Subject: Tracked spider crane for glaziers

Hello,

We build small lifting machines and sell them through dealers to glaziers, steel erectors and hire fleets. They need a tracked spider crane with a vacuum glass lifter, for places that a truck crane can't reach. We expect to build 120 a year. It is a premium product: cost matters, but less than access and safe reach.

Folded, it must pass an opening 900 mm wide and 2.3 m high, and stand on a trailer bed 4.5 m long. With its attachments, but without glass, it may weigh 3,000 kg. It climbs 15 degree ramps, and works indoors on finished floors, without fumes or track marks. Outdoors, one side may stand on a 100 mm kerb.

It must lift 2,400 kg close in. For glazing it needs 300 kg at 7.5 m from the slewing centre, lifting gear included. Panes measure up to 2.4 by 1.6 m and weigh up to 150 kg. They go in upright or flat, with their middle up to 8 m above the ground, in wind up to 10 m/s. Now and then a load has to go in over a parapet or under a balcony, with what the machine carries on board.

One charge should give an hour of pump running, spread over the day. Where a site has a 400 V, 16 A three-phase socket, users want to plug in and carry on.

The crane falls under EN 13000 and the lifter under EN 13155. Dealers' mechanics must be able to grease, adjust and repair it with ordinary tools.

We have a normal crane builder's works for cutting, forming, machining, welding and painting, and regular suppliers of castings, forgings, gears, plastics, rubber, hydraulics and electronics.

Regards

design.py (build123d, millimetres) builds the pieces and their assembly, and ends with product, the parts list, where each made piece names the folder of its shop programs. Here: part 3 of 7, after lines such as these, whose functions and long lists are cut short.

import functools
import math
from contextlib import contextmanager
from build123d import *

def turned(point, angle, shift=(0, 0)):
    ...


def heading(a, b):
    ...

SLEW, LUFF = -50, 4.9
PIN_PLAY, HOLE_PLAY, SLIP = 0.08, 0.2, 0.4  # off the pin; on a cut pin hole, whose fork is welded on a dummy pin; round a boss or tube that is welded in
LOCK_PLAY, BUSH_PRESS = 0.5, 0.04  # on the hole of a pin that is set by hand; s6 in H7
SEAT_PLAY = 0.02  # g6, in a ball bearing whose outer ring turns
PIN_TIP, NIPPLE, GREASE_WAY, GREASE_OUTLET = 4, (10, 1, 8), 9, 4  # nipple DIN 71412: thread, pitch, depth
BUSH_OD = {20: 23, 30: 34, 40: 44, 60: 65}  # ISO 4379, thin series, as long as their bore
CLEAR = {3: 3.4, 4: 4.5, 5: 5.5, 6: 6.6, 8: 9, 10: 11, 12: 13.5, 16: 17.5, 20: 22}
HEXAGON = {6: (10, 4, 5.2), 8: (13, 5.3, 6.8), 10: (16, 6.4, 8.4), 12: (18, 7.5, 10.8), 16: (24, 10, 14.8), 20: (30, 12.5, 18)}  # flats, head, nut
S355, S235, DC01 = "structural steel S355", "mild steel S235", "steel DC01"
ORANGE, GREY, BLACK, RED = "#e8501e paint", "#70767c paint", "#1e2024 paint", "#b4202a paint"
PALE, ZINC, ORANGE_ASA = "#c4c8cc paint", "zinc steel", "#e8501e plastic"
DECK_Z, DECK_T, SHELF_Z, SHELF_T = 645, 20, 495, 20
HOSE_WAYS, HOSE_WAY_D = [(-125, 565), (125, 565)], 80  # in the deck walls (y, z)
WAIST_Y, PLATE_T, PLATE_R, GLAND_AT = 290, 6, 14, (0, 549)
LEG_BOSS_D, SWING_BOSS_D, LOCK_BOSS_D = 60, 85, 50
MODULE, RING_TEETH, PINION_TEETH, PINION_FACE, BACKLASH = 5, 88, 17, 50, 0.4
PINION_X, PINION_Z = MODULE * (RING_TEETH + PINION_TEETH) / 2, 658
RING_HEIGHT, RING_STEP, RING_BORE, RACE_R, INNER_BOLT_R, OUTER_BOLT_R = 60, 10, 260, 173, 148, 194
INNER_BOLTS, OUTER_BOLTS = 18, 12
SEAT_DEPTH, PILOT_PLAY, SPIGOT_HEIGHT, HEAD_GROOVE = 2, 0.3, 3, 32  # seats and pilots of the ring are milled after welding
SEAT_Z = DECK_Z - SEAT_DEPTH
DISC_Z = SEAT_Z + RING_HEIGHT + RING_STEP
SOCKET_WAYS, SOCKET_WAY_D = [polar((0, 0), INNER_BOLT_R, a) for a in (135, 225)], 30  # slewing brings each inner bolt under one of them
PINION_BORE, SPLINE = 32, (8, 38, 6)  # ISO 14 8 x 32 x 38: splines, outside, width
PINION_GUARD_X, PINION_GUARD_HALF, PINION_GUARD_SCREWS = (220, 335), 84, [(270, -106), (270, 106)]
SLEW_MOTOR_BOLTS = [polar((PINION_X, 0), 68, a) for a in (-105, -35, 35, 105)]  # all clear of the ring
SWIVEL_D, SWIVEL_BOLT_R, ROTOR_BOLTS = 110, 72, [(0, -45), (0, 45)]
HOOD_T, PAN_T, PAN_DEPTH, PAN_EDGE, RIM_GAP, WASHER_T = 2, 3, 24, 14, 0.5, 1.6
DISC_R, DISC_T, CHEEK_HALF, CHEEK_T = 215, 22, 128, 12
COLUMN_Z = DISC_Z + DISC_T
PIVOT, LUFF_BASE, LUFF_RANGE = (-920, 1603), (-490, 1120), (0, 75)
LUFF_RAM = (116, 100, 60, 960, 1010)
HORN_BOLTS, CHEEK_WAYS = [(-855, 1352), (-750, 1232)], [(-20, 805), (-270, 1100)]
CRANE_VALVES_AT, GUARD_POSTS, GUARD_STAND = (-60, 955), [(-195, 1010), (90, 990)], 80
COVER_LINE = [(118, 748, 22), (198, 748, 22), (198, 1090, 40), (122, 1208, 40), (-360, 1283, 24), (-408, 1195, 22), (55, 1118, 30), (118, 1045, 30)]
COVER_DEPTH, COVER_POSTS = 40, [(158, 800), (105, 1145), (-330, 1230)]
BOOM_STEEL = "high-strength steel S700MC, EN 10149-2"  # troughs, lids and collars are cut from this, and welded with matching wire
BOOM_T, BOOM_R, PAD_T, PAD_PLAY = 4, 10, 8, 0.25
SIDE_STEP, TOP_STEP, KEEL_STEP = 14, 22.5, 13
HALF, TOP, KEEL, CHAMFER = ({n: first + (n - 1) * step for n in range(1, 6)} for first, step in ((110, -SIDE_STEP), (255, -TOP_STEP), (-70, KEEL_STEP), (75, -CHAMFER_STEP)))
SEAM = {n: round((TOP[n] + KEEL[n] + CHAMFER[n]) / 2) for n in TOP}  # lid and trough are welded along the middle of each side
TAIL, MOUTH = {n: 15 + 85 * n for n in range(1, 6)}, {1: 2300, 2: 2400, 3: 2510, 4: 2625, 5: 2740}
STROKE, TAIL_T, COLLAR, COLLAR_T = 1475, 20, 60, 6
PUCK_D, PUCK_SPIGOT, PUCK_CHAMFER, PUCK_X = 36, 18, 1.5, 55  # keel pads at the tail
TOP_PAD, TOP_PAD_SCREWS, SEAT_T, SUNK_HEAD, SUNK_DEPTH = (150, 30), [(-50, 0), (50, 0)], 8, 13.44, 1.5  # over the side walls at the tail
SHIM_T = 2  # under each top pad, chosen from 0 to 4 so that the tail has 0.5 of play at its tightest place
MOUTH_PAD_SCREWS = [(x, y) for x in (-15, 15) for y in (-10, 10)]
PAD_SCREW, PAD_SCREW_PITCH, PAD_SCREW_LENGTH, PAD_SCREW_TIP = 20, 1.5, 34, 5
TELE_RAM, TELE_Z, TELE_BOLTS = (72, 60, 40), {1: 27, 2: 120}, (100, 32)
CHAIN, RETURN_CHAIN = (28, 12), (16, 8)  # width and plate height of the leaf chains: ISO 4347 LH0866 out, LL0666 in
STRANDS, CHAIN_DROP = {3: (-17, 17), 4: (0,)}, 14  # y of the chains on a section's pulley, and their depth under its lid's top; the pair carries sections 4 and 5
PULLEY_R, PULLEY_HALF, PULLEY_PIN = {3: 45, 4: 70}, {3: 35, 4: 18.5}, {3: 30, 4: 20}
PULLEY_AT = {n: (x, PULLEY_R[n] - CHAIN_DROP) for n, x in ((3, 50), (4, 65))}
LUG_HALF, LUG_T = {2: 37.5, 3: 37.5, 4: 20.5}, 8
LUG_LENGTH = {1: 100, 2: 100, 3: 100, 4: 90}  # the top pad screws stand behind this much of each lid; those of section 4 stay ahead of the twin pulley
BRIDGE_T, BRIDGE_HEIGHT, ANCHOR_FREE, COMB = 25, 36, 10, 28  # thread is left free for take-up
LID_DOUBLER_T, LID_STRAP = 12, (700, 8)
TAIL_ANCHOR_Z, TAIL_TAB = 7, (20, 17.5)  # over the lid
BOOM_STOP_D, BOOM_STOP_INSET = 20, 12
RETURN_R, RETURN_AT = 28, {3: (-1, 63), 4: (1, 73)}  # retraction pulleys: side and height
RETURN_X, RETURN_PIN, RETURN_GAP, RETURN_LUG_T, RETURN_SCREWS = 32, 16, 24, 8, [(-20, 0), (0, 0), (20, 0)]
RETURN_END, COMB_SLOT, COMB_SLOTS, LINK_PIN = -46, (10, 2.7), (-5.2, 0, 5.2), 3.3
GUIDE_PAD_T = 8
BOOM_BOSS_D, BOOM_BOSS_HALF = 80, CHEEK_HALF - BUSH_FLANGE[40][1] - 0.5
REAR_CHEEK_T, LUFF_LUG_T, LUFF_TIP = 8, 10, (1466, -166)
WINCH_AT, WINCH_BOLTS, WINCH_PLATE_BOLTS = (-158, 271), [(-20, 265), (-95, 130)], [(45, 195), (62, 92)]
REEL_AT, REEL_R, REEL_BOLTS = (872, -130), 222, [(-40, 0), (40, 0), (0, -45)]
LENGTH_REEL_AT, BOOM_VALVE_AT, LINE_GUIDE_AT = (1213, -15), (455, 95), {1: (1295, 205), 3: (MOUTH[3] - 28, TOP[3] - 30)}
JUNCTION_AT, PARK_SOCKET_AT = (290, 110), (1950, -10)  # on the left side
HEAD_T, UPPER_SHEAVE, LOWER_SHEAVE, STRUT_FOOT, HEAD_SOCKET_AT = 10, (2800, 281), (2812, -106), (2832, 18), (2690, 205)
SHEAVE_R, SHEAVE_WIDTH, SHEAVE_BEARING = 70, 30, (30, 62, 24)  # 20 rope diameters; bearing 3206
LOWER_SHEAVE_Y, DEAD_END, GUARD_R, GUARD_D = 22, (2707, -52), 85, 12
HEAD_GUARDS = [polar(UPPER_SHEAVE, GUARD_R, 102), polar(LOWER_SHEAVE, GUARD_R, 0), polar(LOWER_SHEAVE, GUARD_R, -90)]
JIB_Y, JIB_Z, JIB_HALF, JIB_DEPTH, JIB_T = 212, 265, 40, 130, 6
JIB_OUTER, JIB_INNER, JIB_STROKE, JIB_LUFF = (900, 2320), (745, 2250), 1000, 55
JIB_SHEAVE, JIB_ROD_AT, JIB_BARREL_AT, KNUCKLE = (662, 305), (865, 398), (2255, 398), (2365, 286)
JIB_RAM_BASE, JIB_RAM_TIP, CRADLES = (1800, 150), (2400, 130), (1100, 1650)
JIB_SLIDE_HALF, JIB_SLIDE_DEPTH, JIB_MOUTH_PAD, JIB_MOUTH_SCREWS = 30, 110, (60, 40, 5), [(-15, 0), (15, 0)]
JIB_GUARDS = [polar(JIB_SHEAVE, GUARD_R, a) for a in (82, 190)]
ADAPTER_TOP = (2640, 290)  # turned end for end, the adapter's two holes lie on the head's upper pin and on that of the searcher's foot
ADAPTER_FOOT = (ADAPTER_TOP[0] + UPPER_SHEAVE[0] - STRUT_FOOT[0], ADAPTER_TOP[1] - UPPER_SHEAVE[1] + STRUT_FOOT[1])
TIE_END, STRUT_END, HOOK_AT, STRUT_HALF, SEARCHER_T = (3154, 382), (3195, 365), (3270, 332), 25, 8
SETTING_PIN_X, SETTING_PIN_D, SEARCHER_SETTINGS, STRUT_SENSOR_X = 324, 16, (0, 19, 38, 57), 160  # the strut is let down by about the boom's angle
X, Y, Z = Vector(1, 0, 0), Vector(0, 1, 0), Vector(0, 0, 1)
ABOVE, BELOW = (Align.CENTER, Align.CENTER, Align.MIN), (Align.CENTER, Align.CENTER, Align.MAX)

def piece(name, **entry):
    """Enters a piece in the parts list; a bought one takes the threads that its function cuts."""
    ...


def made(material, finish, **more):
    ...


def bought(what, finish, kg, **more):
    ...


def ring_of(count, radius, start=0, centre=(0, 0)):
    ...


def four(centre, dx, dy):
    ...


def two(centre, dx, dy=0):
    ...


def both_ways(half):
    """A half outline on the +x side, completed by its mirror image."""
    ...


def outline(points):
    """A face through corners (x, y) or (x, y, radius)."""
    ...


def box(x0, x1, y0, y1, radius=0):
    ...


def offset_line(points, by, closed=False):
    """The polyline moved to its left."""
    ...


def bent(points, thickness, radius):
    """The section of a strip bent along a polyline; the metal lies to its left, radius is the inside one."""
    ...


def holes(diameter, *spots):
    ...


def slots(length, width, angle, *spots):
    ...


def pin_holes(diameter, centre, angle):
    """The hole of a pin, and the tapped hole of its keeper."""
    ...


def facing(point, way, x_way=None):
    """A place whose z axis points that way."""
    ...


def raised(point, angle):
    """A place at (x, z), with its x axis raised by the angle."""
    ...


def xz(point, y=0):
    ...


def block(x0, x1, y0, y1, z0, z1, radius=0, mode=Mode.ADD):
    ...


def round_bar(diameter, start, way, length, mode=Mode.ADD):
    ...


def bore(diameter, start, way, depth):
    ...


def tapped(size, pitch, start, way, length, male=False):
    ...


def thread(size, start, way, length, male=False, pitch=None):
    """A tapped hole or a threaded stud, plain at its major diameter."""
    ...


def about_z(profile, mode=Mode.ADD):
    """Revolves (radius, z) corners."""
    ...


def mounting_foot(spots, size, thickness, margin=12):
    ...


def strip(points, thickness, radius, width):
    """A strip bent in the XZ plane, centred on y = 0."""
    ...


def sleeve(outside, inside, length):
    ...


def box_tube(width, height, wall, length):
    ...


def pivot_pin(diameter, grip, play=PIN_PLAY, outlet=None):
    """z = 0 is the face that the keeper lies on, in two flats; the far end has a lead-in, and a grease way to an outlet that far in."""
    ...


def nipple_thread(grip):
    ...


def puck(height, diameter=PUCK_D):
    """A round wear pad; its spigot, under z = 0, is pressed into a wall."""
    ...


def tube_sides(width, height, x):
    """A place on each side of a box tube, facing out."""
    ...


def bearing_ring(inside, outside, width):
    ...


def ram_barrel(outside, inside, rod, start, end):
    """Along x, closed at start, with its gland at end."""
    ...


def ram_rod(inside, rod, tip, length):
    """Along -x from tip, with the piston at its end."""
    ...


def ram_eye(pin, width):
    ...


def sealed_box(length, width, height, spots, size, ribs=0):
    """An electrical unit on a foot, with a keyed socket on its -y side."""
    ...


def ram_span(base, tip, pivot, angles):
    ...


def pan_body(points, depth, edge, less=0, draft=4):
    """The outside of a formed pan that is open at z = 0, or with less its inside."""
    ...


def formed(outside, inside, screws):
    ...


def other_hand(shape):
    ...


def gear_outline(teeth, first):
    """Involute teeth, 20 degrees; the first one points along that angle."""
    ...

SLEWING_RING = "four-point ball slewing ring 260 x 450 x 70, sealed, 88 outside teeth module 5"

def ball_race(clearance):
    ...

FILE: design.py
@bought(SLEWING_RING, "blackened steel", 19)
def make_inner_slewing_ring():
    with BuildPart() as part:
        with BuildSketch():
            Circle(RACE_R - 1)
            holes(RING_BORE, (0, 0))
            holes(CLEAR[12], *ring_of(INNER_BOLTS, INNER_BOLT_R, 10))
        extrude(amount=RING_HEIGHT)
        ball_race(0)
    return part.part


@bought(SLEWING_RING, "blackened steel", 26)
def make_geared_slewing_ring():
    with BuildPart() as part:
        extrude(Plane.XY.offset(RING_STEP) * gear_outline(RING_TEETH, -SLEW), amount=RING_HEIGHT, dir=Z)
        Hole(RACE_R + 1)
        ball_race(0.05)
        for p in ring_of(OUTER_BOLTS, OUTER_BOLT_R):
            thread(12, (*p, RING_HEIGHT + RING_STEP), -Z, 32)
    return part.part


SLEW_MOTOR = "hydraulic slew drive: orbital motor 100 cc, planetary gearbox 5:1 and spring-applied brake, 1,250 N m at 200 bar"


def spline(core, outside, width):
    with BuildSketch() as section:
        Circle(core / 2)
        with PolarLocations(outside / 4, SPLINE[0]):
            Rectangle(outside / 2, width)
    return section.sketch


@bought(SLEW_MOTOR, BLACK, 21)
def make_slew_gearmotor():  # z = 0 under the deck
    with BuildPart() as part:
        about_z([(0, -240), (45, -240), (45, -140), (66, -140), (66, -22), (80, -22), (80, 0), (45, 0), (45, DECK_T), (22.55, DECK_T), (22.55, -60), (0, -60)])
        block(-30, 30, -62, 0, -220, -165, 4)
        for x, y in SLEW_MOTOR_BOLTS:
            thread(12, (x - PINION_X, y, 0), -Z, 22)
    return part.part


@bought(SLEW_MOTOR, "steel", 2)
def make_slew_shaft():
    seat = PINION_Z - DECK_Z + DECK_T
    with BuildPart() as part:
        about_z([(0, -59.9), (22.5, -59.9), (22.5, seat), (PINION_BORE / 2 - 0.02, seat), (PINION_BORE / 2 - 0.02, seat + PINION_FACE - 2), (0, seat + PINION_FACE - 2)])
        extrude(Plane.XY.offset(seat) * spline(PINION_BORE - 1, SPLINE[1] - 0.6, SPLINE[2] - 0.04), amount=PINION_FACE - 2)
        thread(12, (0, 0, seat + PINION_FACE - 2), -Z, 28)
    return part.part


@made("alloy steel 42CrMo4", "blackened steel")
def make_slew_pinion():
    with BuildPart() as part:
        with BuildSketch():
            add(gear_outline(PINION_TEETH, 0))
            add(spline(PINION_BORE, *SPLINE[1:]), mode=Mode.SUBTRACT)
        extrude(amount=PINION_FACE)
    return part.part


@made(DC01, GREY)
def make_pinion_guard():
    half, top = PINION_GUARD_HALF, DISC_Z + 11
    line = both_ways([(half, top), (half, DECK_Z), (half + 34, DECK_Z)])
    with BuildPart() as part:
        extrude(Plane.YZ.offset(PINION_GUARD_X[0]) * bent([*line[3:], *line[:3]], HOOD_T, 2), amount=PINION_GUARD_X[1] - PINION_GUARD_X[0], dir=X)
        for p in PINION_GUARD_SCREWS:
            bore(CLEAR[6], (*p, DECK_Z), Z, HOOD_T)
    return part.part


@made(S235, ZINC)
def make_end_washer():
    with BuildPart() as part:
        with BuildSketch():
            Circle(23)
            holes(CLEAR[12], (0, 0))
        extrude(amount=5)
    return part.part


ROTARY_JOINT = "four-way hydraulic rotary joint with eight slip rings and CAN slew encoder"


@bought(ROTARY_JOINT, "aluminium", 6)
def make_rotary_joint_body():
    with BuildPart() as part:
        about_z([(0, -200), (38, -200), (38, -140), (SWIVEL_D / 2, -140), (SWIVEL_D / 2, 0), (84, 0), (84, 10), (35.05, 10), (35.05, -120), (0, -120)])
        for p in ring_of(4, SWIVEL_BOLT_R, 45):
            bore(CLEAR[8], (*p, 0), Z, 10)
    return part.part

@bought(ROTARY_JOINT, "steel", 5)
def make_rotary_joint_rotor():
    top = DISC_Z - SPIGOT_HEIGHT - SEAT_Z
    with BuildPart() as part:
        about_z([(0, -119.9), (35, -119.9), (35, 11), (SWIVEL_D / 2, 11), (SWIVEL_D / 2, top), (0, top)])
        for p in ROTOR_BOLTS:
            thread(8, (*p, top), -Z, 20)
    return part.part


def column_disc_plate():
    """The disc before its underside is faced."""
    with BuildPart() as part:
        with BuildSketch(Plane.XY.offset(-SPIGOT_HEIGHT)):
            Circle(DISC_R)
            holes(60, (0, 0))
            holes(CLEAR[12], *ring_of(OUTER_BOLTS, OUTER_BOLT_R))
            holes(CLEAR[8], *ROTOR_BOLTS)
            holes(SOCKET_WAY_D, *SOCKET_WAYS)
        extrude(amount=DISC_T + SPIGOT_HEIGHT)
    return part.part


SPIGOT_R = RACE_R + 1 - PILOT_PLAY / 2


@made(S355, ORANGE)
def make_column_disc():
    with BuildPart() as part:
        add(column_disc_plate())
        for start, end in ((INNER_BOLT_R - HEAD_GROOVE / 2, INNER_BOLT_R + HEAD_GROOVE / 2), (SPIGOT_R, DISC_R)):  # a groove for the inner bolts' heads, and the seat
            about_z([(start, -SPIGOT_HEIGHT), (end, -SPIGOT_HEIGHT), (end, 0), (start, 0)], Mode.SUBTRACT)
    return part.part


@bought("ribbed plug for a hole of 30", "black plastic", 0.005)
def make_disc_plug():
    r = SOCKET_WAY_D / 2 + BUSH_PRESS
    with BuildPart() as part:
        about_z([(0, -12), (r - 1, -12), (r, -10), (r, 0), (r + 2, 0), (r + 2, 3, 1.5), (0, 3)])
    return part.part


PIVOT_KEEPER, LUFF_KEEPER = -68, 170


@made(S355, ORANGE)
def make_column_cheek():
    with BuildPart() as part:
        with BuildSketch():
            add(outline([(-150, COLUMN_Z), (150, COLUMN_Z), (196, 750, 10), (196, 1090, 40), (120, 1206, 40), (-360, 1281, 20), (-392, 1240, 15), (-650, 1290, 60), (-790, 1480, 100), (-870, 1672, 60), (-1000, 1650, 58),
                         (-945, 1440, 100), (-885, 1315, 100), (-765, 1185, 100), (-600, 1045, 100), (-230, 975, 60)]))
            pin_holes(40, PIVOT, PIVOT_KEEPER)
            pin_holes(40, LUFF_BASE, LUFF_KEEPER)
            holes(12, *HORN_BOLTS)
            holes(8, *two(CRANE_VALVES_AT, 246))
            holes(6, *GUARD_POSTS, *COVER_POSTS)
            holes(HOSE_WAY_D, *CHEEK_WAYS)
        extrude(amount=CHEEK_T)
    return part.part


@made(S355, ORANGE)
def make_column_front():
    with BuildPart() as part:
        add(strip([(136, COLUMN_Z), (136, 1100), (90, 1165), (-60, 1165)], PLATE_T, PLATE_R, 2 * CHEEK_HALF))
        block(-20, 20, -70, 70, 1100, 1200, 15, Mode.SUBTRACT)  # for a socket on the rotary joint's bolts
    return part.part


@made(S355, ORANGE)
def make_column_back():
    low, high = (-138, COLUMN_Z + 40), (-218, 985)
    slope = heading(low, high)
    with BuildPart() as part:
        add(strip([(-925, 1450), (-872, 1325), (-590, 1055), high, low, (low[0], COLUMN_Z)], PLATE_T, PLATE_R, 2 * CHEEK_HALF))
        with BuildSketch(Plane(raised(low, slope))):  # a long key goes down through these to the ring's rear bolts
            with Locations(*[((x - low[0]) / math.cos(math.radians(slope)) + 8, y) for x, y in ring_of(OUTER_BOLTS, OUTER_BOLT_R) if x < low[0]]):
                SlotOverall(72, 22)
        extrude(amount=2 * PLATE_T, both=True, mode=Mode.SUBTRACT)
    return part.part


@made(S355, ORANGE)
def make_column_neck():
    return strip([(-800, 1465), (-668, 1282), (-668, 1180)], PLATE_T, PLATE_R, 2 * CHEEK_HALF)


@made(S355, RED)
def make_ballast_horn():
    with BuildPart() as part:
        with BuildSketch():
            add(outline([(-1040, 1335, 10), (-880, 1272, 150), (-780, 1180, 60), (-690, 1140, 10), (-690, 1330, 30), (-800, 1480, 20), (-925, 1445, 30)]))
            holes(CLEAR[12], *HORN_BOLTS)
        extrude(amount=10)
    return part.part


def column_cover_body(less):
    return pan_body(COVER_LINE, COVER_DEPTH, PAN_EDGE, less)


@made("ASA", ORANGE_ASA)
def make_right_column_cover():
    return formed(column_cover_body(0), column_cover_body(PAN_T), COVER_POSTS)


@made("ASA", ORANGE_ASA)
def make_left_column_cover():
    return other_hand(make_right_column_cover())


@made(DC01, "#e4e4e4 paint")
def make_valve_guard():
    with BuildPart() as part:
        with BuildSketch():
            add(outline([(-222, 975, 10), (-165, 935, 10), (-165, 845, 10), (112, 950, 10), (112, 1030, 10), (-60, 1000, 20), (-185, 1055, 10)]))
            holes(CLEAR[6], *GUARD_POSTS)
        extrude(amount=HOOD_T)
    return part.part


LUFF_SPAN = ram_span(LUFF_BASE, LUFF_TIP, PIVOT, LUFF_RANGE)
LUFF_CYLINDER = "hydraulic cylinder 100 / 60 x 780, 200 bar, with counterbalance valve and two pressure transducers"


@bought(LUFF_CYLINDER, BLACK, 28)
def make_luff_barrel():
    outside, inside, rod, length, _ = LUFF_RAM
    with BuildPart() as part:
        ram_barrel(outside, inside, rod, 40, length)
        block(0, 45, -40, 40, -30, 30)
        block(130, 230, -35, 35, inside / 2 + 2, outside / 2 + 40, 4)
        ram_eye(40, 2 * CHEEK_HALF - 1)
    return part.part


@bought(LUFF_CYLINDER, "chrome", 25)
def make_luff_rod():
    _, inside, rod, _, length = LUFF_RAM
    with BuildPart() as part:
        ram_rod(inside, rod, -14, length)
        ram_eye(40, 2 * HALF[1] - 1)
    return part.part


LONG_PIN_OUTLET = 75  # behind the first bush


@made("alloy steel 42CrMo4", ZINC, threads=nipple_thread(2 * (CHEEK_HALF + CHEEK_T)))
def make_column_pin():
    return pivot_pin(40, 2 * (CHEEK_HALF + CHEEK_T), outlet=LONG_PIN_OUTLET)


@made("alloy steel 42CrMo4", ZINC, threads=nipple_thread(2 * (HALF[1] + LUFF_LUG_T)))
def make_luff_pin():
    return pivot_pin(40, 2 * (HALF[1] + LUFF_LUG_T), outlet=LONG_PIN_OUTLET)


# ================================================================ boom
def keel_line(n, top, more=0):
    """The outside of section n, from one upper edge round the keel to the other."""
    line = both_ways([(HALF[n] - CHAMFER[n], KEEL[n]), (HALF[n], KEEL[n] + CHAMFER[n]), (HALF[n], top)])
    return [p[:2] for p in offset_line([*line[3:], *line[:3]], -more)]


def on_chamfer(n, side, x, out=0):
    """A place on the middle of a lower chamfer, facing out."""
    return facing((x, side * (HALF[n] - CHAMFER[n] / 2), KEEL[n] + CHAMFER[n] / 2), (0, side, -1), X) * Pos(0, 0, out)


def side_screws(n):
    return (MOUTH[n] - COLLAR / 2, KEEL[n] + CHAMFER[n] + 45), (MOUTH[n] - 75, TOP[n] - 60)


def top_screws(n):
    return two((MOUTH[n] - LUG_LENGTH[n] - 25, 0), 0, 2 * HALF[n + 1] - 40)


def top_pads(n):
    return two((TAIL[n] + 5 + TOP_PAD[0] / 2, 0), 0, 2 * HALF[n] - TOP_PAD[1] - 1)


def boom_stops(n):
    """Where the bars on tail plate n meet the upper corners of the next one."""
    return two((0, TOP[n + 1] - BOOM_STOP_INSET), 2 * (HALF[n + 1] - BOOM_STOP_INSET))


def return_anchor(n):
    side, z = RETURN_AT[n + 1]
    return MOUTH[n] - 88, side * HALF[n], z


def pad_holes(n, depth):
    with Locations(*[on_chamfer(n, side, MOUTH[n] - COLLAR / 2, COLLAR_T) * Pos(*p) for side in (-1, 1) for p in MOUTH_PAD_SCREWS]):
        Cylinder(CLEAR[6] / 2, depth, align=BELOW, mode=Mode.SUBTRACT)


def wall_threads(n, which, more, depth):
    x, z = side_screws(n)[which]
    return [tapped(PAD_SCREW, PAD_SCREW_PITCH, (x, side * (HALF[n] + more), z), Y * -side, depth) for side in (-1, 1)]


def lid_threads(n):
    return [*wall_threads(n, 1, 0, BOOM_T), *[tapped(PAD_SCREW, PAD_SCREW_PITCH, (*p, TOP[n]), -Z, BOOM_T) for p in top_screws(n)]]


def trough(n):
    with BuildPart() as part:
        extrude(Plane.YZ.offset(TAIL[n]) * bent(keel_line(n, SEAM[n]), BOOM_T, BOOM_R), amount=MOUTH[n] - TAIL[n], dir=X)
        if n < 5:
            pad_holes(n, COLLAR_T + BOOM_T)
            bore(CLEAR[20], xz(side_screws(n)[0], -HALF[n]), Y, 2 * HALF[n])
        if n > 1:
            with Locations(*[on_chamfer(n, side, TAIL[n] + PUCK_X) for side in (-1, 1)]):
                Cylinder(PUCK_SPIGOT / 2, BOOM_T, align=BELOW, mode=Mode.SUBTRACT)
        if n + 1 in RETURN_AT:
            for dx, _ in RETURN_SCREWS:
                bore(CLEAR[8], Vector(return_anchor(n)) + X * dx, Y * -RETURN_AT[n + 1][0], BOOM_T)
    return part.part


def lid(n):
    with BuildPart() as part:
        line = [(HALF[n], SEAM[n]), (HALF[n], TOP[n]), (-HALF[n], TOP[n]), (-HALF[n], SEAM[n])]
        extrude(Plane.YZ.offset(TAIL[n]) * bent(line, BOOM_T, BOOM_R), amount=MOUTH[n] - TAIL[n], dir=X)
        if n < 5:
            bore(PAD_SCREW, xz(side_screws(n)[1], -HALF[n]), Y, 2 * HALF[n])
            for p in top_screws(n):
                bore(PAD_SCREW, (*p, TOP[n]), -Z, BOOM_T)
        if n in (3, 4):
            block(MOUTH[n] - LUG_LENGTH[n], MOUTH[n] + 10, 1 - LUG_HALF[n], LUG_HALF[n] - 1, TOP[n] - BOOM_T, TOP[n], 12, Mode.SUBTRACT)
    return part.part


def collar(n):
    x, z = side_screws(n)[0]
    with BuildPart() as part:
        extrude(Plane.YZ.offset(MOUTH[n] - COLLAR) * bent(keel_line(n, z + 32, COLLAR_T), COLLAR_T, BOOM_R + BOOM_T), amount=COLLAR, dir=X)
        pad_holes(n, COLLAR_T)
        bore(PAD_SCREW, (x, -HALF[1] - COLLAR_T, z), Y, 2 * (HALF[1] + COLLAR_T))
    return part.part


def return_runs(n):
    """The y of the retraction chain outside section n, of its pulley, and of its way forward."""
    side = RETURN_AT[n][0]
    outer = HALF[n] + (SIDE_STEP - BOOM_T) / 2
    return [side * (outer - k * RETURN_R) for k in range(3)]


def tail_plate(n):
    with BuildPart() as part:
        with BuildSketch():
            add(outline([(y, z, BOOM_R + BOOM_T) for y, z in keel_line(n, TOP[n])]))
            for ram, z in TELE_Z.items():
                if n == ram:
                    holes(CLEAR[20], (0, z))
                elif n == ram + 1:
                    holes(TELE_RAM[0] + SLIP, (0, z))
                    holes(10, *four((0, z), *TELE_BOLTS))
                elif n > ram:
                    holes(TELE_RAM[0] + 3, (0, z))
            if n == 1:
                holes(50, (0, 190))
            if n in RETURN_AT:  # the retraction chain's way opens into those of the cylinders
                way = return_runs(n)[2], RETURN_AT[n][1]
                for centre in [(0, z) for ram, z in TELE_Z.items() if n > ram + 1]:
                    slots(math.dist(way, centre) + 22, 22, heading(centre, way), (way[0] / 2, (way[1] + centre[1]) / 2))
            if n - 1 in STRANDS:  # a fork for each extension chain's end
                half = max(STRANDS[n - 1]) + TAIL_TAB[0]
                add(outline(both_ways([(half, TOP[n] - 5), (half, TOP[n] + TAIL_TAB[1], 3)])))
                slots(40 + 12 + SLIP, 12 + SLIP, 90, *[(y, TOP[n] + TAIL_ANCHOR_Z + 20) for y in STRANDS[n - 1]])
            if n - 1 in RETURN_AT:
                holes(10, (return_runs(n - 1)[2], RETURN_AT[n - 1][1]))
        extrude(amount=TAIL_T)
    return part.part


@made(BOOM_STEEL, ORANGE)
def make_trough_1():
    return trough(1)


@made(BOOM_STEEL, ORANGE, threads=lid_threads(1))
def make_lid_1():
    return lid(1)


@made(S355, ORANGE)
def make_tail_plate_1():
    return tail_plate(1)


@made(BOOM_STEEL, ORANGE, threads=wall_threads(1, 0, COLLAR_T, COLLAR_T))
def make_collar_1():
    return collar(1)


@made(BOOM_STEEL, ORANGE)
def make_trough_2():
    return trough(2)


@made(BOOM_STEEL, ORANGE, threads=lid_threads(2))
def make_lid_2():
    return lid(2)


@made(S355, ORANGE)
def make_tail_plate_2():
    return tail_plate(2)


@made(BOOM_STEEL, ORANGE, threads=wall_threads(2, 0, COLLAR_T, COLLAR_T))
def make_collar_2():
    return collar(2)


@made(BOOM_STEEL, ORANGE)
def make_trough_3():
    return trough(3)


@made(BOOM_STEEL, ORANGE, threads=lid_threads(3))
def make_lid_3():
    return lid(3)


@made(S355, ORANGE)
def make_tail_plate_3():
    return tail_plate(3)


@made(BOOM_STEEL, ORANGE, threads=wall_threads(3, 0, COLLAR_T, COLLAR_T))
def make_collar_3():
    return collar(3)


@made(BOOM_STEEL, ORANGE)
def make_trough_4():
    return trough(4)


@made(BOOM_STEEL, ORANGE, threads=lid_threads(4))
def make_lid_4():
    return lid(4)


@made(S355, ORANGE)
def make_tail_plate_4():
    return tail_plate(4)


@made(BOOM_STEEL, ORANGE, threads=wall_threads(4, 0, COLLAR_T, COLLAR_T))
def make_collar_4():
    return collar(4)


@made(BOOM_STEEL, ORANGE)
def make_trough_5():
    return trough(5)


@made(BOOM_STEEL, ORANGE)
def make_lid_5():
    return lid(5)


@made(S355, ORANGE)
def make_tail_plate_5():
    return tail_plate(5)


def mouth_pad(n):
    """As wide as the flat of the chamfer that rides on it, so that the load goes into the bends."""
    with BuildPart() as part:
        with BuildSketch():
            RectangleRounded(COLLAR, round(CHAMFER[n + 1] * math.sqrt(2)) - 14, 3)
            holes(6, *MOUTH_PAD_SCREWS)
        extrude(amount=PAD_T)
    return part.part


@made("phosphor bronze", "bronze")
def make_mouth_pad_1():
    return mouth_pad(1)


@made("phosphor bronze", "bronze")
def make_mouth_pad_2():
    return mouth_pad(2)


@made("phosphor bronze", "bronze")
def make_mouth_pad_3():
    return mouth_pad(3)


@made("phosphor bronze", "bronze")
def make_mouth_pad_4():
    return mouth_pad(4)


@made("PA6", "#e8e0c8 plastic")
def make_keel_pad():  # captive between the two sections
    return puck(PAD_T)


@made(DC01, ZINC)
def make_pad_shim():
    with BuildPart() as part:
        with BuildSketch():
            RectangleRounded(*TOP_PAD, 3)
            holes(CLEAR[6], *TOP_PAD_SCREWS)
        extrude(amount=SHIM_T)
    return part.part


@made(S355, ORANGE)
def make_pad_seat():
    with BuildPart() as part:
        with BuildSketch():
            RectangleRounded(*TOP_PAD, 3)
            holes(6, *TOP_PAD_SCREWS)
        extrude(amount=SEAT_T)
    return part.part


@made("phosphor bronze", "bronze")
def make_top_pad():
    with BuildPart() as part:
        with BuildSketch():
            RectangleRounded(*TOP_PAD, 3)
        extrude(amount=PAD_T)
        with Locations(*[(*p, PAD_T) for p in TOP_PAD_SCREWS]):
            CounterSinkHole(CLEAR[6] / 2, SUNK_HEAD / 2 + SUNK_DEPTH, counter_sink_angle=90)
    return part.part


@piece(None, bought="ISO10642 M6x16")
def make_sunk_screw():
    with BuildPart() as part:
        about_z([(0, -16), (3, -16), (3, 3 - SUNK_HEAD / 2), (SUNK_HEAD / 2, 0), (0, 0)])
        with BuildSketch():
            RegularPolygon(2, 6, major_radius=False)
        extrude(amount=-2.5, mode=Mode.SUBTRACT)
    return part.part


@made(S355, ORANGE)
def make_guide_pad():
    with BuildPart() as part:
        with BuildSketch():
            RectangleRounded(28, 24, 3)
            holes(8, (0, 0))
        extrude(amount=GUIDE_PAD_T)
    return part.part


@made("phosphor bronze", "bronze", threads=[tapped(PAD_SCREW, PAD_SCREW_PITCH, (0, 0, PAD_SCREW_TIP), Z, PAD_SCREW_LENGTH - PAD_SCREW_TIP, male=True)])
def make_pad_screw():  # its tip is z = 0
    r = PAD_SCREW / 2
    with BuildPart() as part:
        about_z([(0, 0), (r - 2.5, 0), (r - 1.5, 1), (r - 1.5, PAD_SCREW_TIP - 1.5), (r, PAD_SCREW_TIP), (r, PAD_SCREW_LENGTH - 1.5), (r - 1.5, PAD_SCREW_LENGTH), (0, PAD_SCREW_LENGTH)])
        for p in two((0, 0), 10):  # for a pin spanner
            bore(4, (*p, PAD_SCREW_LENGTH), -Z, 6)
    return part.part


@piece(None, bought="ISO4035 M20x1.5")
def make_pad_nut():
    with BuildPart() as part:
        with BuildSketch():
            RegularPolygon(HEXAGON[PAD_SCREW][0] / 2, 6, major_radius=False)
            holes(PAD_SCREW, (0, 0))
        extrude(amount=10)
    return part.part


@made(S355, ORANGE)
def make_pulley_lug():
    with BuildPart() as part:
        with BuildSketch():
            add(outline([(0, 0), (LUG_LENGTH[3], 0), (LUG_LENGTH[3], 122, 30), (22, 122, 12), (0, 60, 20)]))
            pin_holes(PULLEY_PIN[3], PULLEY_AT[3], 90)
        extrude(amount=LUG_T)
    return part.part


@made(S355, ORANGE)
def make_front_pulley_lug():
    with BuildPart() as part:
        with BuildSketch():
            add(outline([(0, 0), (LUG_LENGTH[4], 0), (143, 20, 15), (143, 134, 50), (-15, 134, 20), (-15, 50, 20)]))
            pin_holes(PULLEY_PIN[4], PULLEY_AT[4], 90)
        extrude(amount=LUG_T)
    return part.part


@made(S355, ORANGE)
def make_anchor_lug():
    with BuildPart() as part:
        extrude(outline([(0, 0), (LUG_LENGTH[2], 0), (LUG_LENGTH[2], 20, 10), (72, 80, 15), (0, 80, 8)]), amount=LUG_T)
    return part.part


def anchor_bridge(n):
    with BuildPart() as part:
        with BuildSketch():
            Rectangle(2 * LUG_HALF[n], BRIDGE_HEIGHT)
            holes(CLEAR[16], *[(y, 0) for y in STRANDS[n + 1]])
        extrude(amount=BRIDGE_T)
    return part.part


@made(S355, ORANGE)
def make_twin_anchor_bridge():
    return anchor_bridge(2)


@made(S355, ORANGE)
def make_anchor_bridge():
    return anchor_bridge(3)


def lid_doubler(n):
    """It takes the chain's pull from a lug to the side wall; the flare under its outer edge is filled with weld."""
    with BuildPart() as part:
        extrude(box(0, LUG_LENGTH[n], 0, HALF[n] - LUG_HALF[n] - LUG_T - 2), amount=LID_DOUBLER_T)
    return part.part


@made(S355, ORANGE)
def make_lid_doubler_2():
    return lid_doubler(2)


@made(S355, ORANGE)
def make_lid_doubler_3():
    return lid_doubler(3)


@made(S355, ORANGE)
def make_lid_doubler_4():
    return lid_doubler(4)


@made(S355, ORANGE)
def make_lid_strap():
    half = LUG_HALF[2]
    with BuildPart() as part:
        extrude(outline([(-LID_STRAP[0], -8, 4), (60 - LID_STRAP[0], -half), (0, -half), (0, half), (60 - LID_STRAP[0], half), (-LID_STRAP[0], 8, 4)]), amount=LID_STRAP[1])
    return part.part


def chain_pulley(n):
    seat, tread, rim, groove, half = BUSH_OD[PULLEY_PIN[n]] / 2, PULLEY_R[n] - CHAIN[1] / 2, PULLEY_R[n] + 5, CHAIN[0] / 2 + 0.5, PULLEY_HALF[n]
    grooves = [corner for z in STRANDS[n] for corner in ((rim, z - groove), (tread, z - groove), (tread, z + groove), (rim, z + groove))]
    with BuildPart() as part:
        about_z([(seat, -half), (rim, -half), *grooves, (rim, half), (seat, half)])
    return part.part


@made("steel C45", ZINC)
def make_twin_chain_pulley():
    return chain_pulley(3)


@made("steel C45", ZINC)
def make_chain_pulley():
    return chain_pulley(4)


PULLEY_GRIP = {n: 2 * (LUG_HALF[n] + LUG_T) for n in PULLEY_PIN}


def pulley_pin(n):
    return pivot_pin(PULLEY_PIN[n], PULLEY_GRIP[n], outlet=PIN_TIP + PULLEY_GRIP[n] / 2)


@made("alloy steel 42CrMo4", ZINC, threads=nipple_thread(PULLEY_GRIP[3]))
def make_twin_pulley_pin():
    return pulley_pin(3)


@made("alloy steel 42CrMo4", ZINC, threads=nipple_thread(PULLEY_GRIP[4]))
def make_pulley_pin():
    return pulley_pin(4)


def comb_bolt(size, length, chain, comb, height):
    """An anchor bolt with its shoulder at z = 0; the chain's last pin lies along x, through the comb's fingers."""
    with BuildPart() as part:
        block(-chain[0] / 2 - 2, chain[0] / 2 + 2, -height / 2, height / 2, 0, comb, 1)
        with Locations(*[(k * chain[0] / 3, 0, comb) for k in (-1, 0, 1)]):
            Box(chain[0] / 6, height, 1.2 * chain[1], align=BELOW, mode=Mode.SUBTRACT)
        bore(0.42 * chain[1], (-chain[0], 0, comb - chain[1] / 2), X, 2 * chain[0])
        thread(size, (0, 0, 0), -Z, length, male=True)
    return part.part


@bought("leaf chain anchor bolt M16 x 70 for LH0866, with its pin", "blackened steel", 0.19)
def make_tension_anchor():
    return comb_bolt(16, 70, CHAIN, COMB, 16)


@bought("leaf chain anchor bolt M12 x 36 for LH0866, with its pin", "blackened steel", 0.1)
def make_tail_anchor():
    return comb_bolt(12, 36, CHAIN, COMB, 13)


@made(S355, ORANGE)
def make_return_lug():
    with BuildPart() as part:
        with BuildSketch():
            add(outline([(0, -14), (RETURN_X + 17, -14, 13), (RETURN_X + 17, 14, 13), (0, 14)]))
            holes(RETURN_PIN + HOLE_PLAY, (RETURN_X, 0))
        extrude(amount=RETURN_LUG_T)
    return part.part


@made("phosphor bronze", "bronze")
def make_return_pulley():  # its tread is five pitches across
    half, seat, tread, groove = RETURN_GAP / 2 - 0.3, RETURN_PIN / 2 + 0.05, RETURN_R - RETURN_CHAIN[1] / 2, RETURN_CHAIN[0] / 2 + 0.5
    with BuildPart() as part:
        about_z([(seat, -half), (RETURN_R + 2, -half), (RETURN_R + 2, -groove), (tread, -groove), (tread, groove), (RETURN_R + 2, groove), (RETURN_R + 2, half), (seat, half)])
    return part.part


@bought("shoulder screw ISO 7379 16 x 40, M12", "blackened steel", 0.11)
def make_pulley_screw():  # z = 0 is the shoulder
    grip = RETURN_GAP + 2 * RETURN_LUG_T
    with BuildPart() as part:
        about_z([(0, 0), (RETURN_PIN / 2, 0), (RETURN_PIN / 2, grip), (12, grip), (12, grip + 11), (0, grip + 11)])
        thread(12, (0, 0, 0), -Z, 18, male=True)
    return part.part


LINK_PIN_X = RETURN_END + 4.5


def return_block_plate():
    """The block before its comb is milled."""
    with BuildPart() as part:
        with BuildSketch():
            add(box(RETURN_END, 32, -10, 10, 1))
            holes(8, *RETURN_SCREWS)
        extrude(amount=RETURN_CHAIN[1])
        bore(LINK_PIN, (LINK_PIN_X, -10, RETURN_CHAIN[1] / 2), Y, 20)
    return part.part


@made("alloy steel 42CrMo4", ZINC)
def make_return_block():  # the retraction chain's fixed end is pinned in its comb
    with BuildPart() as part:
        add(return_block_plate())
        with BuildSketch():
            with Locations(*[(RETURN_END, y) for y in COMB_SLOTS]):
                RectangleRounded(2 * COMB_SLOT[0], COMB_SLOT[1], 1.25)
        extrude(amount=RETURN_CHAIN[1], mode=Mode.SUBTRACT)
    return part.part


RETURN_COMB, LOCK_GAP = 16, 12


@bought("leaf chain anchor bolt M10 x 36 for LL0666, with its pin", "blackened steel", 0.04)
def make_chain_anchor():
    return comb_bolt(10, 36, RETURN_CHAIN, RETURN_COMB, 9)


TELE_CYLINDER = "hydraulic cylinder 60 / 40 x 1475, 200 bar, front flange, three ways through its rod, with a counterbalance cartridge in its gland"
TELE_GAP, TELE_FLANGE = TAIL[2] - TAIL[1] - TAIL_T, 16
TELE_BOTTOM = TELE_FLANGE - 40 - 45 - STROKE


@bought(TELE_CYLINDER, BLACK, 17)
def make_telescope_barrel():
    with BuildPart() as part:
        ram_barrel(*TELE_RAM, TELE_BOTTOM - 30, TELE_FLANGE)
        with BuildSketch(Plane.YZ):
            RectangleRounded(TELE_BOLTS[0] + 22, TELE_RAM[0], 10)
            holes(TELE_RAM[2] + 0.1, (0, 0))
            holes(CLEAR[10], *four((0, 0), *TELE_BOLTS))
        extrude(amount=TELE_FLANGE)
        round_bar(18, (TELE_FLANGE, -32, 0), X, 20)
    return part.part


@bought(TELE_CYLINDER, "chrome", 13)
def make_telescope_rod():
    with BuildPart() as part:
        ram_rod(*TELE_RAM[1:], 0, TELE_GAP - TELE_BOTTOM)
        thread(20, (0, 0, 0), X, TAIL_T + 19, male=True)
    return part.part


@made(S235, ORANGE)
def make_boom_stop():  # drawn right in, sections 4 and 5 stand on these and not in their chains
    with BuildPart() as part:
        Cylinder(BOOM_STOP_D / 2, TELE_GAP, align=ABOVE)
    return part.part


@made(S355, ORANGE)
def make_boom_cheek():
    with BuildPart() as part:
        with BuildSketch():
            add(outline([(-60, -62, 58), (300, -62, 40), (520, 25, 30), (520, 170, 30), (400, 240, 30), (70, 240, 15), (-60, 130, 40)]))
            holes(BOOM_BOSS_D + SLIP, (0, 0))
            holes(CLEAR[12], *WINCH_PLATE_BOLTS)
            holes(6, *two(BOOM_VALVE_AT, 90), *two(JUNCTION_AT, 110))
        extrude(amount=REAR_CHEEK_T)
    return part.part


@made(S355, ORANGE)
def make_boom_boss():
    return sleeve(BOOM_BOSS_D, BUSH_OD[40], 2 * BOOM_BOSS_HALF)


@made(S355, ORANGE)
def make_luff_lug():
    with BuildPart() as part:
        with BuildSketch():
            add(outline([(1315, 45, 10), (1320, -54, 20), (1405, -215, 20), (1380, -258, 6), (1490, -245, 30), (1530, -205, 30), (2071, -77, 40), (2130, -15, 10), (2130, 45, 10)]))
            pin_holes(40, LUFF_TIP, 20)
            holes(6, *two(PARK_SOCKET_AT, 76))
        extrude(amount=LUFF_LUG_T)
    return part.part


LUG_BELLY = ((1550, -190), (1990, -86))


@made(S355, ORANGE)
def make_luff_lug_belly():
    with BuildPart() as part:
        extrude(box(0, round(math.dist(*LUG_BELLY)), -HALF[1], HALF[1]), amount=PLATE_T)
    return part.part


@made(S355, ORANGE)
def make_reel_bracket():
    x, z = REEL_AT
    with BuildPart() as part:
        with BuildSketch():
            add(outline([(x - 70, 60, 10), (x - 70, z - 70, 60), (x + 70, z - 70, 60), (x + 70, -70, 30), (1305, -70, 10), (1305, 60, 10)]))
            holes(CLEAR[8], *[(x + dx, z + dz) for dx, dz in REEL_BOLTS])
            holes(6, *two((LENGTH_REEL_AT[0], LENGTH_REEL_AT[1] - 25), 150))
        extrude(amount=REAR_CHEEK_T)
    return part.part


LINE_REEL = "spring-driven hose and cable reel 445, with swivel and slip rings, 8 m of line: two 1/4 inch hoses and five cores"


@bought(LINE_REEL, BLACK, 4)
def make_reel_hub():
    with BuildPart() as part:
        about_z([(0, 0), (60, 0), (60, 26), (20, 26), (20, 110), (0, 110)])
        for p in REEL_BOLTS:
            thread(8, (*p, 0), Z, 18)
    return part.part


@bought(LINE_REEL, BLACK, 12)
def make_reel_drum():
    with BuildPart() as part:
        about_z([(20.05, 30), (REEL_R, 30), (REEL_R, 35), (190, 35), (190, 95), (REEL_R, 95), (REEL_R, 100), (105, 104), (100, 135, 10), (0, 135), (0, 110.1), (20.05, 110.1)])
        for p in two((0, 0), 60, 30):
            round_bar(12, (*p, 135), Z, 4)
    return part.part


@bought("boom length sensor with draw wire, CAN, 24 V 1 W", "#2a2e34 plastic", 2.5)
def make_length_reel():
    with BuildPart() as part:
        mounting_foot(two((0, -25), 150), 6, 8)
        extrude(Plane.XY.offset(8) * outline([(-130, -45, 12), (-60, -66, 20), (60, -66, 20), (130, -45, 12), (130, 45, 12), (60, 66, 20), (-60, 66, 20), (-130, 45, 12)]), amount=45, dir=Z)
        round_bar(170, (0, 0, 8), Z, 70)
        for p in two((0, -25), 150):
            bore(14, (*p, 8), Z, 70)
    return part.part


@bought("selector valve between the two telescope cylinders, G3/8, 24 V 1 A", ZINC, 2)
def make_boom_valve():
    with BuildPart() as part:
        mounting_foot(two((0, 0), 90), 6, 10, 8)
        block(-32, 32, -55, 55, 0, 45, 3)
        for x in (-16, 16):
            round_bar(20, (x, -72, 24), Y, 144)
    return part.part


@bought("roller guide for the reel's line, M8 stud", "aluminium", 0.15)
def make_line_guide():
    with BuildPart() as part:
        block(-14, 14, -50, 22, 0, 44, 3)
        block(-14, 14, -12, 12, 20, 40, mode=Mode.SUBTRACT)
        thread(8, (0, 0, 0), -Z, GUIDE_PAD_T - 0.5, male=True)
    return part.part


@bought("tool socket box with hook limit input and two flat-face quick couplers, five poles, 24 V 3 A, IP67", "#585c62 plastic", 0.6)
def make_head_socket():
    with BuildPart() as part:
        add(sealed_box(56, 70, 42, two((0, 0), 76), 6))
        for x in (-13, 13):
            round_bar(22, (x, 35, 22), Y, 24)
    return part.part


@bought("CAN junction box with two coil outputs and a switch input, 24 V 1 W, IP67", "black plastic", 0.3)
def make_junction_box():
    return sealed_box(86, 70, 40, two((0, 0), 110), 6)


@made(S355, ZINC)
def make_winch_plate():
    with BuildPart() as part:
        with BuildSketch():
            add(outline([(-131, 122, 15), (-100, 50, 15), (-22, 99, 40), (94, 50, 20), (168, 83, 10), (78, 151, 30), (82, 221, 20), (0, 300, 20), (-45, 280, 20)]))
            add(outline([(-40, 160, 15), (5, 140, 15), (15, 205, 15), (-10, 222, 12)]), mode=Mode.SUBTRACT)
            holes(CLEAR[12], *WINCH_BOLTS, *WINCH_PLATE_BOLTS)
        extrude(amount=REAR_CHEEK_T)
    return part.part


WINCH, WINCH_HALF = "hydraulic winch drive, 1,000 kg, 1,050 N m: orbital motor, planetary gearbox, disc brake, last-turns switch, drum with 70 m of 7 mm rope", HALF[1] + REAR_CHEEK_T


@bought(WINCH, BLACK, 26)
def make_winch_frame():
    bolts = [(x - WINCH_AT[0], z - WINCH_AT[1]) for x, z in WINCH_BOLTS]
    with BuildPart() as part:
        for z in (-WINCH_HALF, WINCH_HALF - 12):
            extrude(Plane.XY.offset(z) * outline([(-140, -60, 60), (45, -162, 15), (85, -160, 15), (160, -22, 15), (155, 20, 15), (45, 140, 60), (-30, 135, 80), (-165, 80, 22)]), amount=12, dir=Z)
        for p in ((118, -86), (-135, 62)):
            round_bar(22, (*p, -WINCH_HALF), Z, 2 * WINCH_HALF)
        round_bar(100, (0, 0, -WINCH_HALF), Z, 2 * WINCH_HALF)
        about_z([(0, WINCH_HALF), (72, WINCH_HALF), (72, WINCH_HALF + 45), (48, WINCH_HALF + 50), (48, WINCH_HALF + 135, 8), (0, WINCH_HALF + 135)])
        block(-135, -30, -50, 15, WINCH_HALF + 62, WINCH_HALF + 120, 5)
        for y in (-35, 0):
            round_bar(22, (-175, y, WINCH_HALF + 90), X, 45)
        for p in bolts:
            for side in (-1, 1):
                thread(12, (*p, side * WINCH_HALF), Z * -side, 12)
    return part.part


@bought(WINCH, "#5a5e64 paint", 26)
def make_winch_drum():
    half = WINCH_HALF - 12.5
    with BuildPart() as part:
        turns = [(113 + 2.5 * (k % 2), 7.5 - half + 3.5 * k) for k in range(57)]
        about_z([(50.05, -half), (128, -half), (128, 7.5 - half), *turns, (128, half - 7.5), (128, half), (50.05, half)])
    return part.part


@made(S355, ORANGE)
def make_head_plate():
    with BuildPart() as part:
        with BuildSketch():
            add(outline([(2633, 30, 20), (2642, -42, 20), (2736, -110, 100), (2813, -211, 13), (2917, -107, 13), (2850, -55, 40), (2878, 25, 30), (2815, 110, 80), (2846, 290, 40), (2780, 387, 13), (2700, 252, 30), (2633, 245, 10)]))
            pin_holes(30, LOWER_SHEAVE, 140)
            pin_holes(30, STRUT_FOOT, 150)
            pin_holes(20, DEAD_END, 150)
            holes(30 + HOLE_PLAY, UPPER_SHEAVE)
            holes(CLEAR[6], *HEAD_GUARDS)
            holes(6, *two(HEAD_SOCKET_AT, 76))
        extrude(amount=HEAD_T)
    return part.part


SHEAVE_SCREWS = ring_of(3, 42)


@made("PA6", "black plastic")
def make_sheave():
    half, face, seat = SHEAVE_WIDTH / 2, SHEAVE_BEARING[2] / 2, SHEAVE_BEARING[1] / 2 - 0.04
    with BuildPart() as part:
        about_z([(seat - 3, -half), (SHEAVE_R + 7, -half), (SHEAVE_R + 7, -4), (SHEAVE_R - 3.5, -4, 3.9), (SHEAVE_R - 3.5, 4, 3.9), (SHEAVE_R + 7, 4), (SHEAVE_R + 7, face),
                 (seat, face), (seat, -face), (seat - 3, -face)])
        for p in SHEAVE_SCREWS:
            bore(5, (*p, face), -Z, 14)
            bore(4.2, (*p, face), -Z, 18)
    return part.part


@made(DC01, ZINC)
def make_bearing_cover():
    with BuildPart() as part:
        with BuildSketch():
            Circle(50)
            holes(SHEAVE_BEARING[1] - 6, (0, 0))
            holes(CLEAR[5], *SHEAVE_SCREWS)
        extrude(amount=HOOD_T)
    return part.part


SHEAVE_BALLS = "double-row ball bearing 3206 2RS, 30 x 62 x 24"


@bought(SHEAVE_BALLS, "steel", 0.1)
def make_sheave_inner_ring():
    return bearing_ring(SHEAVE_BEARING[0], 42, SHEAVE_BEARING[2])


@bought(SHEAVE_BALLS, "steel", 0.19)
def make_sheave_outer_ring():
    return bearing_ring(42.1, *SHEAVE_BEARING[1:])


@made(S235, ZINC)
def make_head_spacer():
    return sleeve(40, 30.3, HALF[5] - SHEAVE_BEARING[2] / 2 - 0.2)


@made(S235, ZINC)
def make_sheave_spacer():
    return sleeve(40, 30.3, 2 * LOWER_SHEAVE_Y - SHEAVE_BEARING[2] - 0.2)


def rope_guard(half):
    """It passes a sheave's rim closer than the rope is thick."""
    with BuildPart() as part:
        Cylinder(GUARD_D / 2, 2 * half)
        for side in (-1, 1):
            bore(6, (0, 0, side * half), Z * -side, 14)
            bore(5, (0, 0, side * half), Z * -side, 18)
    return part.part


@made(S235, ZINC)
def make_rope_guard():
    return rope_guard(HALF[5])


@made("alloy steel 42CrMo4", ZINC)
def make_dead_end_pin():  # the rope's thimble goes on it for two or four falls
    return pivot_pin(20, 2 * (HALF[5] + HEAD_T))


@made("alloy steel 42CrMo4", ZINC)
def make_head_pin():
    return pivot_pin(30, 2 * (HALF[5] + HEAD_T), SEAT_PLAY)


TIE_HALF = HALF[5] + HEAD_T + 1

@made("alloy steel 42CrMo4", ZINC)
def make_upper_head_pin():
    return pivot_pin(30, 2 * (TIE_HALF + SEARCHER_T), SEAT_PLAY)


# ================================================================ stowed jib
ADAPTER_HALF, ADAPTER_T = TIE_HALF, SEARCHER_T  # it goes over the head in the searcher's place
JIB_PADS_X, JIB_MOUTH_X = JIB_INNER[1] - JIB_INNER[0] - 40, JIB_MOUTH_PAD[0] / 2
JIB_SPAN = sorted(math.dist(JIB_RAM_BASE, turned((JIB_RAM_TIP[0] - KNUCKLE[0], JIB_RAM_TIP[1] - KNUCKLE[1]), a, KNUCKLE)) for a in (0, -JIB_LUFF))
JIB_PAD_T = 15
CRADLE_Z = JIB_Z - JIB_DEPTH / 2 - JIB_PAD_T


@made(S355, ORANGE)
def make_jib_cradle():
    with BuildPart() as part:
        extrude(Plane.YZ * bent([(JIB_Y + 45, CRADLE_Z), (HALF[1], CRADLE_Z), (HALF[1], CRADLE_Z - 100)], 8, 18), amount=60, both=True)
        for p in two((0, JIB_Y), 44):
            bore(CLEAR[10], (*p, CRADLE_Z), -Z, 8)
    return part.part


@made(S355, ORANGE)
def make_jib_pad():
    with BuildPart() as part:
        with BuildSketch():
            RectangleRounded(90, 56, 5)
            holes(10, *two((0, 0), 44))
        extrude(amount=JIB_PAD_T)
    return part.part


@made(S355, ORANGE, threads=[tapped(PAD_SCREW, PAD_SCREW_PITCH, (JIB_MOUTH_X, side * JIB_HALF, 0), Y * -side, 4) for side in (-1, 1)])
def make_jib_tube():
    with BuildPart() as part:
        add(box_tube(2 * JIB_HALF, JIB_DEPTH, 4, JIB_OUTER[1] - JIB_OUTER[0]))
        bore(PAD_SCREW, (JIB_MOUTH_X, -JIB_HALF, 0), Y, 2 * JIB_HALF)
        for x, y in JIB_MOUTH_SCREWS:
            bore(CLEAR[6], (JIB_MOUTH_X + x, y, -JIB_DEPTH / 2), Z, JIB_DEPTH)
    return part.part


@made(S355, ORANGE)
def make_jib_slide():
    with BuildPart() as part:
        add(box_tube(2 * JIB_SLIDE_HALF, JIB_SLIDE_DEPTH, 4, JIB_INNER[1] - JIB_INNER[0]))
        with Locations(*tube_sides(2 * JIB_SLIDE_HALF, JIB_SLIDE_DEPTH, JIB_PADS_X)):
            Cylinder(PUCK_SPIGOT / 2, 4, align=BELOW, mode=Mode.SUBTRACT)
    return part.part


@made("phosphor bronze", "bronze")
def make_jib_mouth_pad():
    with BuildPart() as part:
        with BuildSketch():
            RectangleRounded(*JIB_MOUTH_PAD[:2], 3)
            holes(6, *JIB_MOUTH_SCREWS)
        extrude(amount=JIB_MOUTH_PAD[2])
    return part.part


@made(S235, ZINC)
def make_jib_rope_guard():
    return rope_guard(JIB_SLIDE_HALF)


@made(S355, ORANGE)
def make_jib_head_plate():
    with BuildPart() as part:
        with BuildSketch():
            add(outline([(558, 287, 13), (660, 215, 50), (JIB_OUTER[0], 215, 5), (JIB_OUTER[0], 430, 22), (825, 430, 22), (815, 345, 15), (740, 345, 20), (674, 408, 13)]))
            pin_holes(30, JIB_SHEAVE, -20)
            pin_holes(20, JIB_ROD_AT, -90)
            holes(CLEAR[6], *JIB_GUARDS)
        extrude(amount=JIB_T)
    return part.part


@made(S355, ORANGE)
def make_knuckle_plate():
    with BuildPart() as part:
        with BuildSketch():
            add(outline([(2020, 212, 10), (2330, 212, 20), (2412, 250, 35), (2412, 330, 40), (2300, 372, 30), (2280, 430, 22), (2225, 430, 22), (2170, 360, 40), (2020, 335, 15)]))
            holes(LEG_BOSS_D + SLIP, KNUCKLE)
            pin_holes(20, JIB_BARREL_AT, -125)
        extrude(amount=JIB_T)
    return part.part


@made(S355, ORANGE)
def make_jib_ram_lug():
    x, z = JIB_RAM_BASE
    with BuildPart() as part:
        with BuildSketch():
            add(outline([(x - 35, z - 28, 25), (x + 35, z - 28, 25), (x + 70, JIB_Z - 15, 8), (x - 70, JIB_Z - 15, 8)]))
            pin_holes(20, JIB_RAM_BASE, 90)
        extrude(amount=JIB_T)
    return part.part


@made(S355, ORANGE)
def make_barrel_saddle():
    top = JIB_Z + JIB_DEPTH / 2
    with BuildPart() as part:
        with BuildSketch():
            add(box(-JIB_HALF + 1, JIB_HALF - 1, top, JIB_ROD_AT[1] + 34, 2))
            slots(56.5 + 80, 56.5, 90, (0, JIB_ROD_AT[1] + 40))
        extrude(amount=20)
    return part.part


@made(S355, ORANGE)
def make_adapter_plate():
    with BuildPart() as part:
        with BuildSketch():
            add(outline([(2320, 335, 40), (2320, 240, 40), (2368, 98, 26), (2432, 98, 26), (2490, 170, 20), (2555, -8, 30), (2668, -18, 40), (2630, 150, 80), (2690, 325, 30)]))
            pin_holes(30, KNUCKLE, 0)
            pin_holes(20, JIB_RAM_TIP, 80)
            pin_holes(30, ADAPTER_TOP, 200)
            pin_holes(30, ADAPTER_FOOT, 110)
        extrude(amount=ADAPTER_T)
    return part.part


@made(S355, ORANGE)
def make_adapter_web():
    with BuildPart() as part:
        extrude(box(-ADAPTER_HALF, ADAPTER_HALF, 130, 310), amount=JIB_T)
    return part.part


@made(S235, ZINC)
def make_jib_spacer():
    return sleeve(40, 30.3, JIB_SLIDE_HALF - SHEAVE_BEARING[2] / 2 - 0.2)


@made("alloy steel 42CrMo4", ZINC)
def make_jib_sheave_pin():
    return pivot_pin(30, 2 * (JIB_SLIDE_HALF + JIB_T), SEAT_PLAY)


@made("alloy steel 42CrMo4", ZINC)
def make_jib_rod_pin():
    return pivot_pin(20, 2 * (JIB_SLIDE_HALF + JIB_T))


@made("alloy steel 42CrMo4", ZINC)
def make_jib_barrel_pin():
    return pivot_pin(20, 2 * (JIB_HALF + JIB_T))


@made("alloy steel 42CrMo4", ZINC)
def make_adapter_pin():
    return pivot_pin(20, 2 * (ADAPTER_HALF + ADAPTER_T))


@made(S355, ORANGE)
def make_knuckle_boss():
    return sleeve(LEG_BOSS_D, BUSH_OD[30], 2 * ADAPTER_HALF - 1)


@made("alloy steel 42CrMo4", ZINC, threads=nipple_thread(2 * (ADAPTER_HALF + ADAPTER_T)))
def make_knuckle_pin():
    return pivot_pin(30, 2 * (ADAPTER_HALF + ADAPTER_T), outlet=ADAPTER_HALF + ADAPTER_T)


JIB_CYLINDER, JIB_BARREL = "hydraulic cylinder 45 / 30 x 1000, with holding valve", 1250
JIB_VALVE_AT, JIB_VALVE_SCREWS = (88, 0, 38), 72


@bought(JIB_CYLINDER, BLACK, 10)
def make_jib_barrel():
    with BuildPart() as part:
        ram_barrel(56, 45, 30, JIB_BARREL - JIB_STROKE - 115, JIB_BARREL)
        round_bar(44, (0, 0, 0), X, JIB_BARREL - JIB_STROKE - 110)
        block(40, 135, -30, 30, -28, JIB_VALVE_AT[2], 4)
        for p in two(JIB_VALVE_AT, JIB_VALVE_SCREWS):
            thread(6, (*p, JIB_VALVE_AT[2]), -Z, 12)
        ram_eye(20, 2 * JIB_HALF - 1)
    return part.part


@bought(JIB_CYLINDER, "chrome", 7)
def make_jib_rod():
    with BuildPart() as part:
        ram_rod(45, 30, -8, JIB_BARREL_AT[0] - JIB_ROD_AT[0] - JIB_BARREL + JIB_STROKE + 85)
        ram_eye(20, 2 * JIB_SLIDE_HALF - 1)
    return part.part


@bought("selector valve between the jib's two cylinders, G1/4, 24 V 1 A, flanged on the holding valve", ZINC, 1.2)
def make_jib_valve():
    with BuildPart() as part:
        mounting_foot(two((0, 0), JIB_VALVE_SCREWS), 6, 10, 8)
        block(-27, 27, -28, 28, 0, 44, 3)
        round_bar(34, (0, -28, 25), -Y, 40)
    return part.part


JIB_LUFF_CYLINDER = "hydraulic cylinder 60 / 35 x 150, with holding valve"


@bought(JIB_LUFF_CYLINDER, BLACK, 5)
def make_jib_luff_barrel():
    with BuildPart() as part:
        ram_barrel(70, 60, 35, 28, 370)
        block(0, 32, -20, 20, -18, 18)
        ram_eye(20, 2 * JIB_HALF - 1)
    return part.part


@bought(JIB_LUFF_CYLINDER, "chrome", 3.5)
def make_jib_luff_rod():
    with BuildPart() as part:
        ram_rod(60, 35, -8, 360)
        ram_eye(20, 2 * ADAPTER_HALF - 1)
    return part.part


# ================================================================ searcher hook
STRUT_ANGLE, STRUT_GAP = heading(STRUT_FOOT, STRUT_END), 38
TIE_LENGTHS = [math.dist(UPPER_SHEAVE, turned((TIE_END[0] - STRUT_FOOT[0], TIE_END[1] - STRUT_FOOT[1]), -a, STRUT_FOOT)) for a in SEARCHER_SETTINGS]
TIE_STROKE, LINK_HALF = TIE_LENGTHS[-1] - TIE_LENGTHS[0], TIE_HALF - SEARCHER_T - 0.5
LINK_STOP_X = SETTING_PIN_X - TIE_LENGTHS[-1] - 21  # from the link's pin


@made(S355, RED)
def make_searcher_strut():
    with BuildPart() as part:
        add(box_tube(2 * STRUT_HALF, 40, 4, round(math.dist(STRUT_FOOT, STRUT_END)) - STRUT_GAP))
        for p in two((STRUT_SENSOR_X - STRUT_GAP, 0), 90):
            bore(6, (*p, 20), -Z, 4)
    return part.part


@made(S355, RED)
def make_strut_foot():
    with BuildPart() as part:
        with BuildSketch():
            add(outline([(-33, -33, 32), (20, -33, 30), (130, -11, 5), (130, 11, 5), (20, 33, 30), (-33, 33, 32)]))
            holes(44 + SLIP, (0, 0))
        extrude(amount=PLATE_T)
    return part.part


@made(S355, RED)
def make_strut_boss():
    return sleeve(44, 30.3, 2 * HALF[5] - 1)


@made(S355, RED)
def make_searcher_nose():
    with BuildPart() as part:
        with BuildSketch():
            add(outline([(3110, 300, 8), (3130, 280, 8), (3200, 335, 30), (3250, 302, 20), (3302, 312, 22), (3295, 372, 25), (3222, 415, 30), (3129, 412, 25)]))
            holes(32 + SLIP, TIE_END)
            pin_holes(20, HOOK_AT, 125)
        extrude(amount=SEARCHER_T)
    return part.part


@made(S355, RED)
def make_tie_boss():
    return sleeve(32, 20.3, 2 * LINK_HALF - 1)
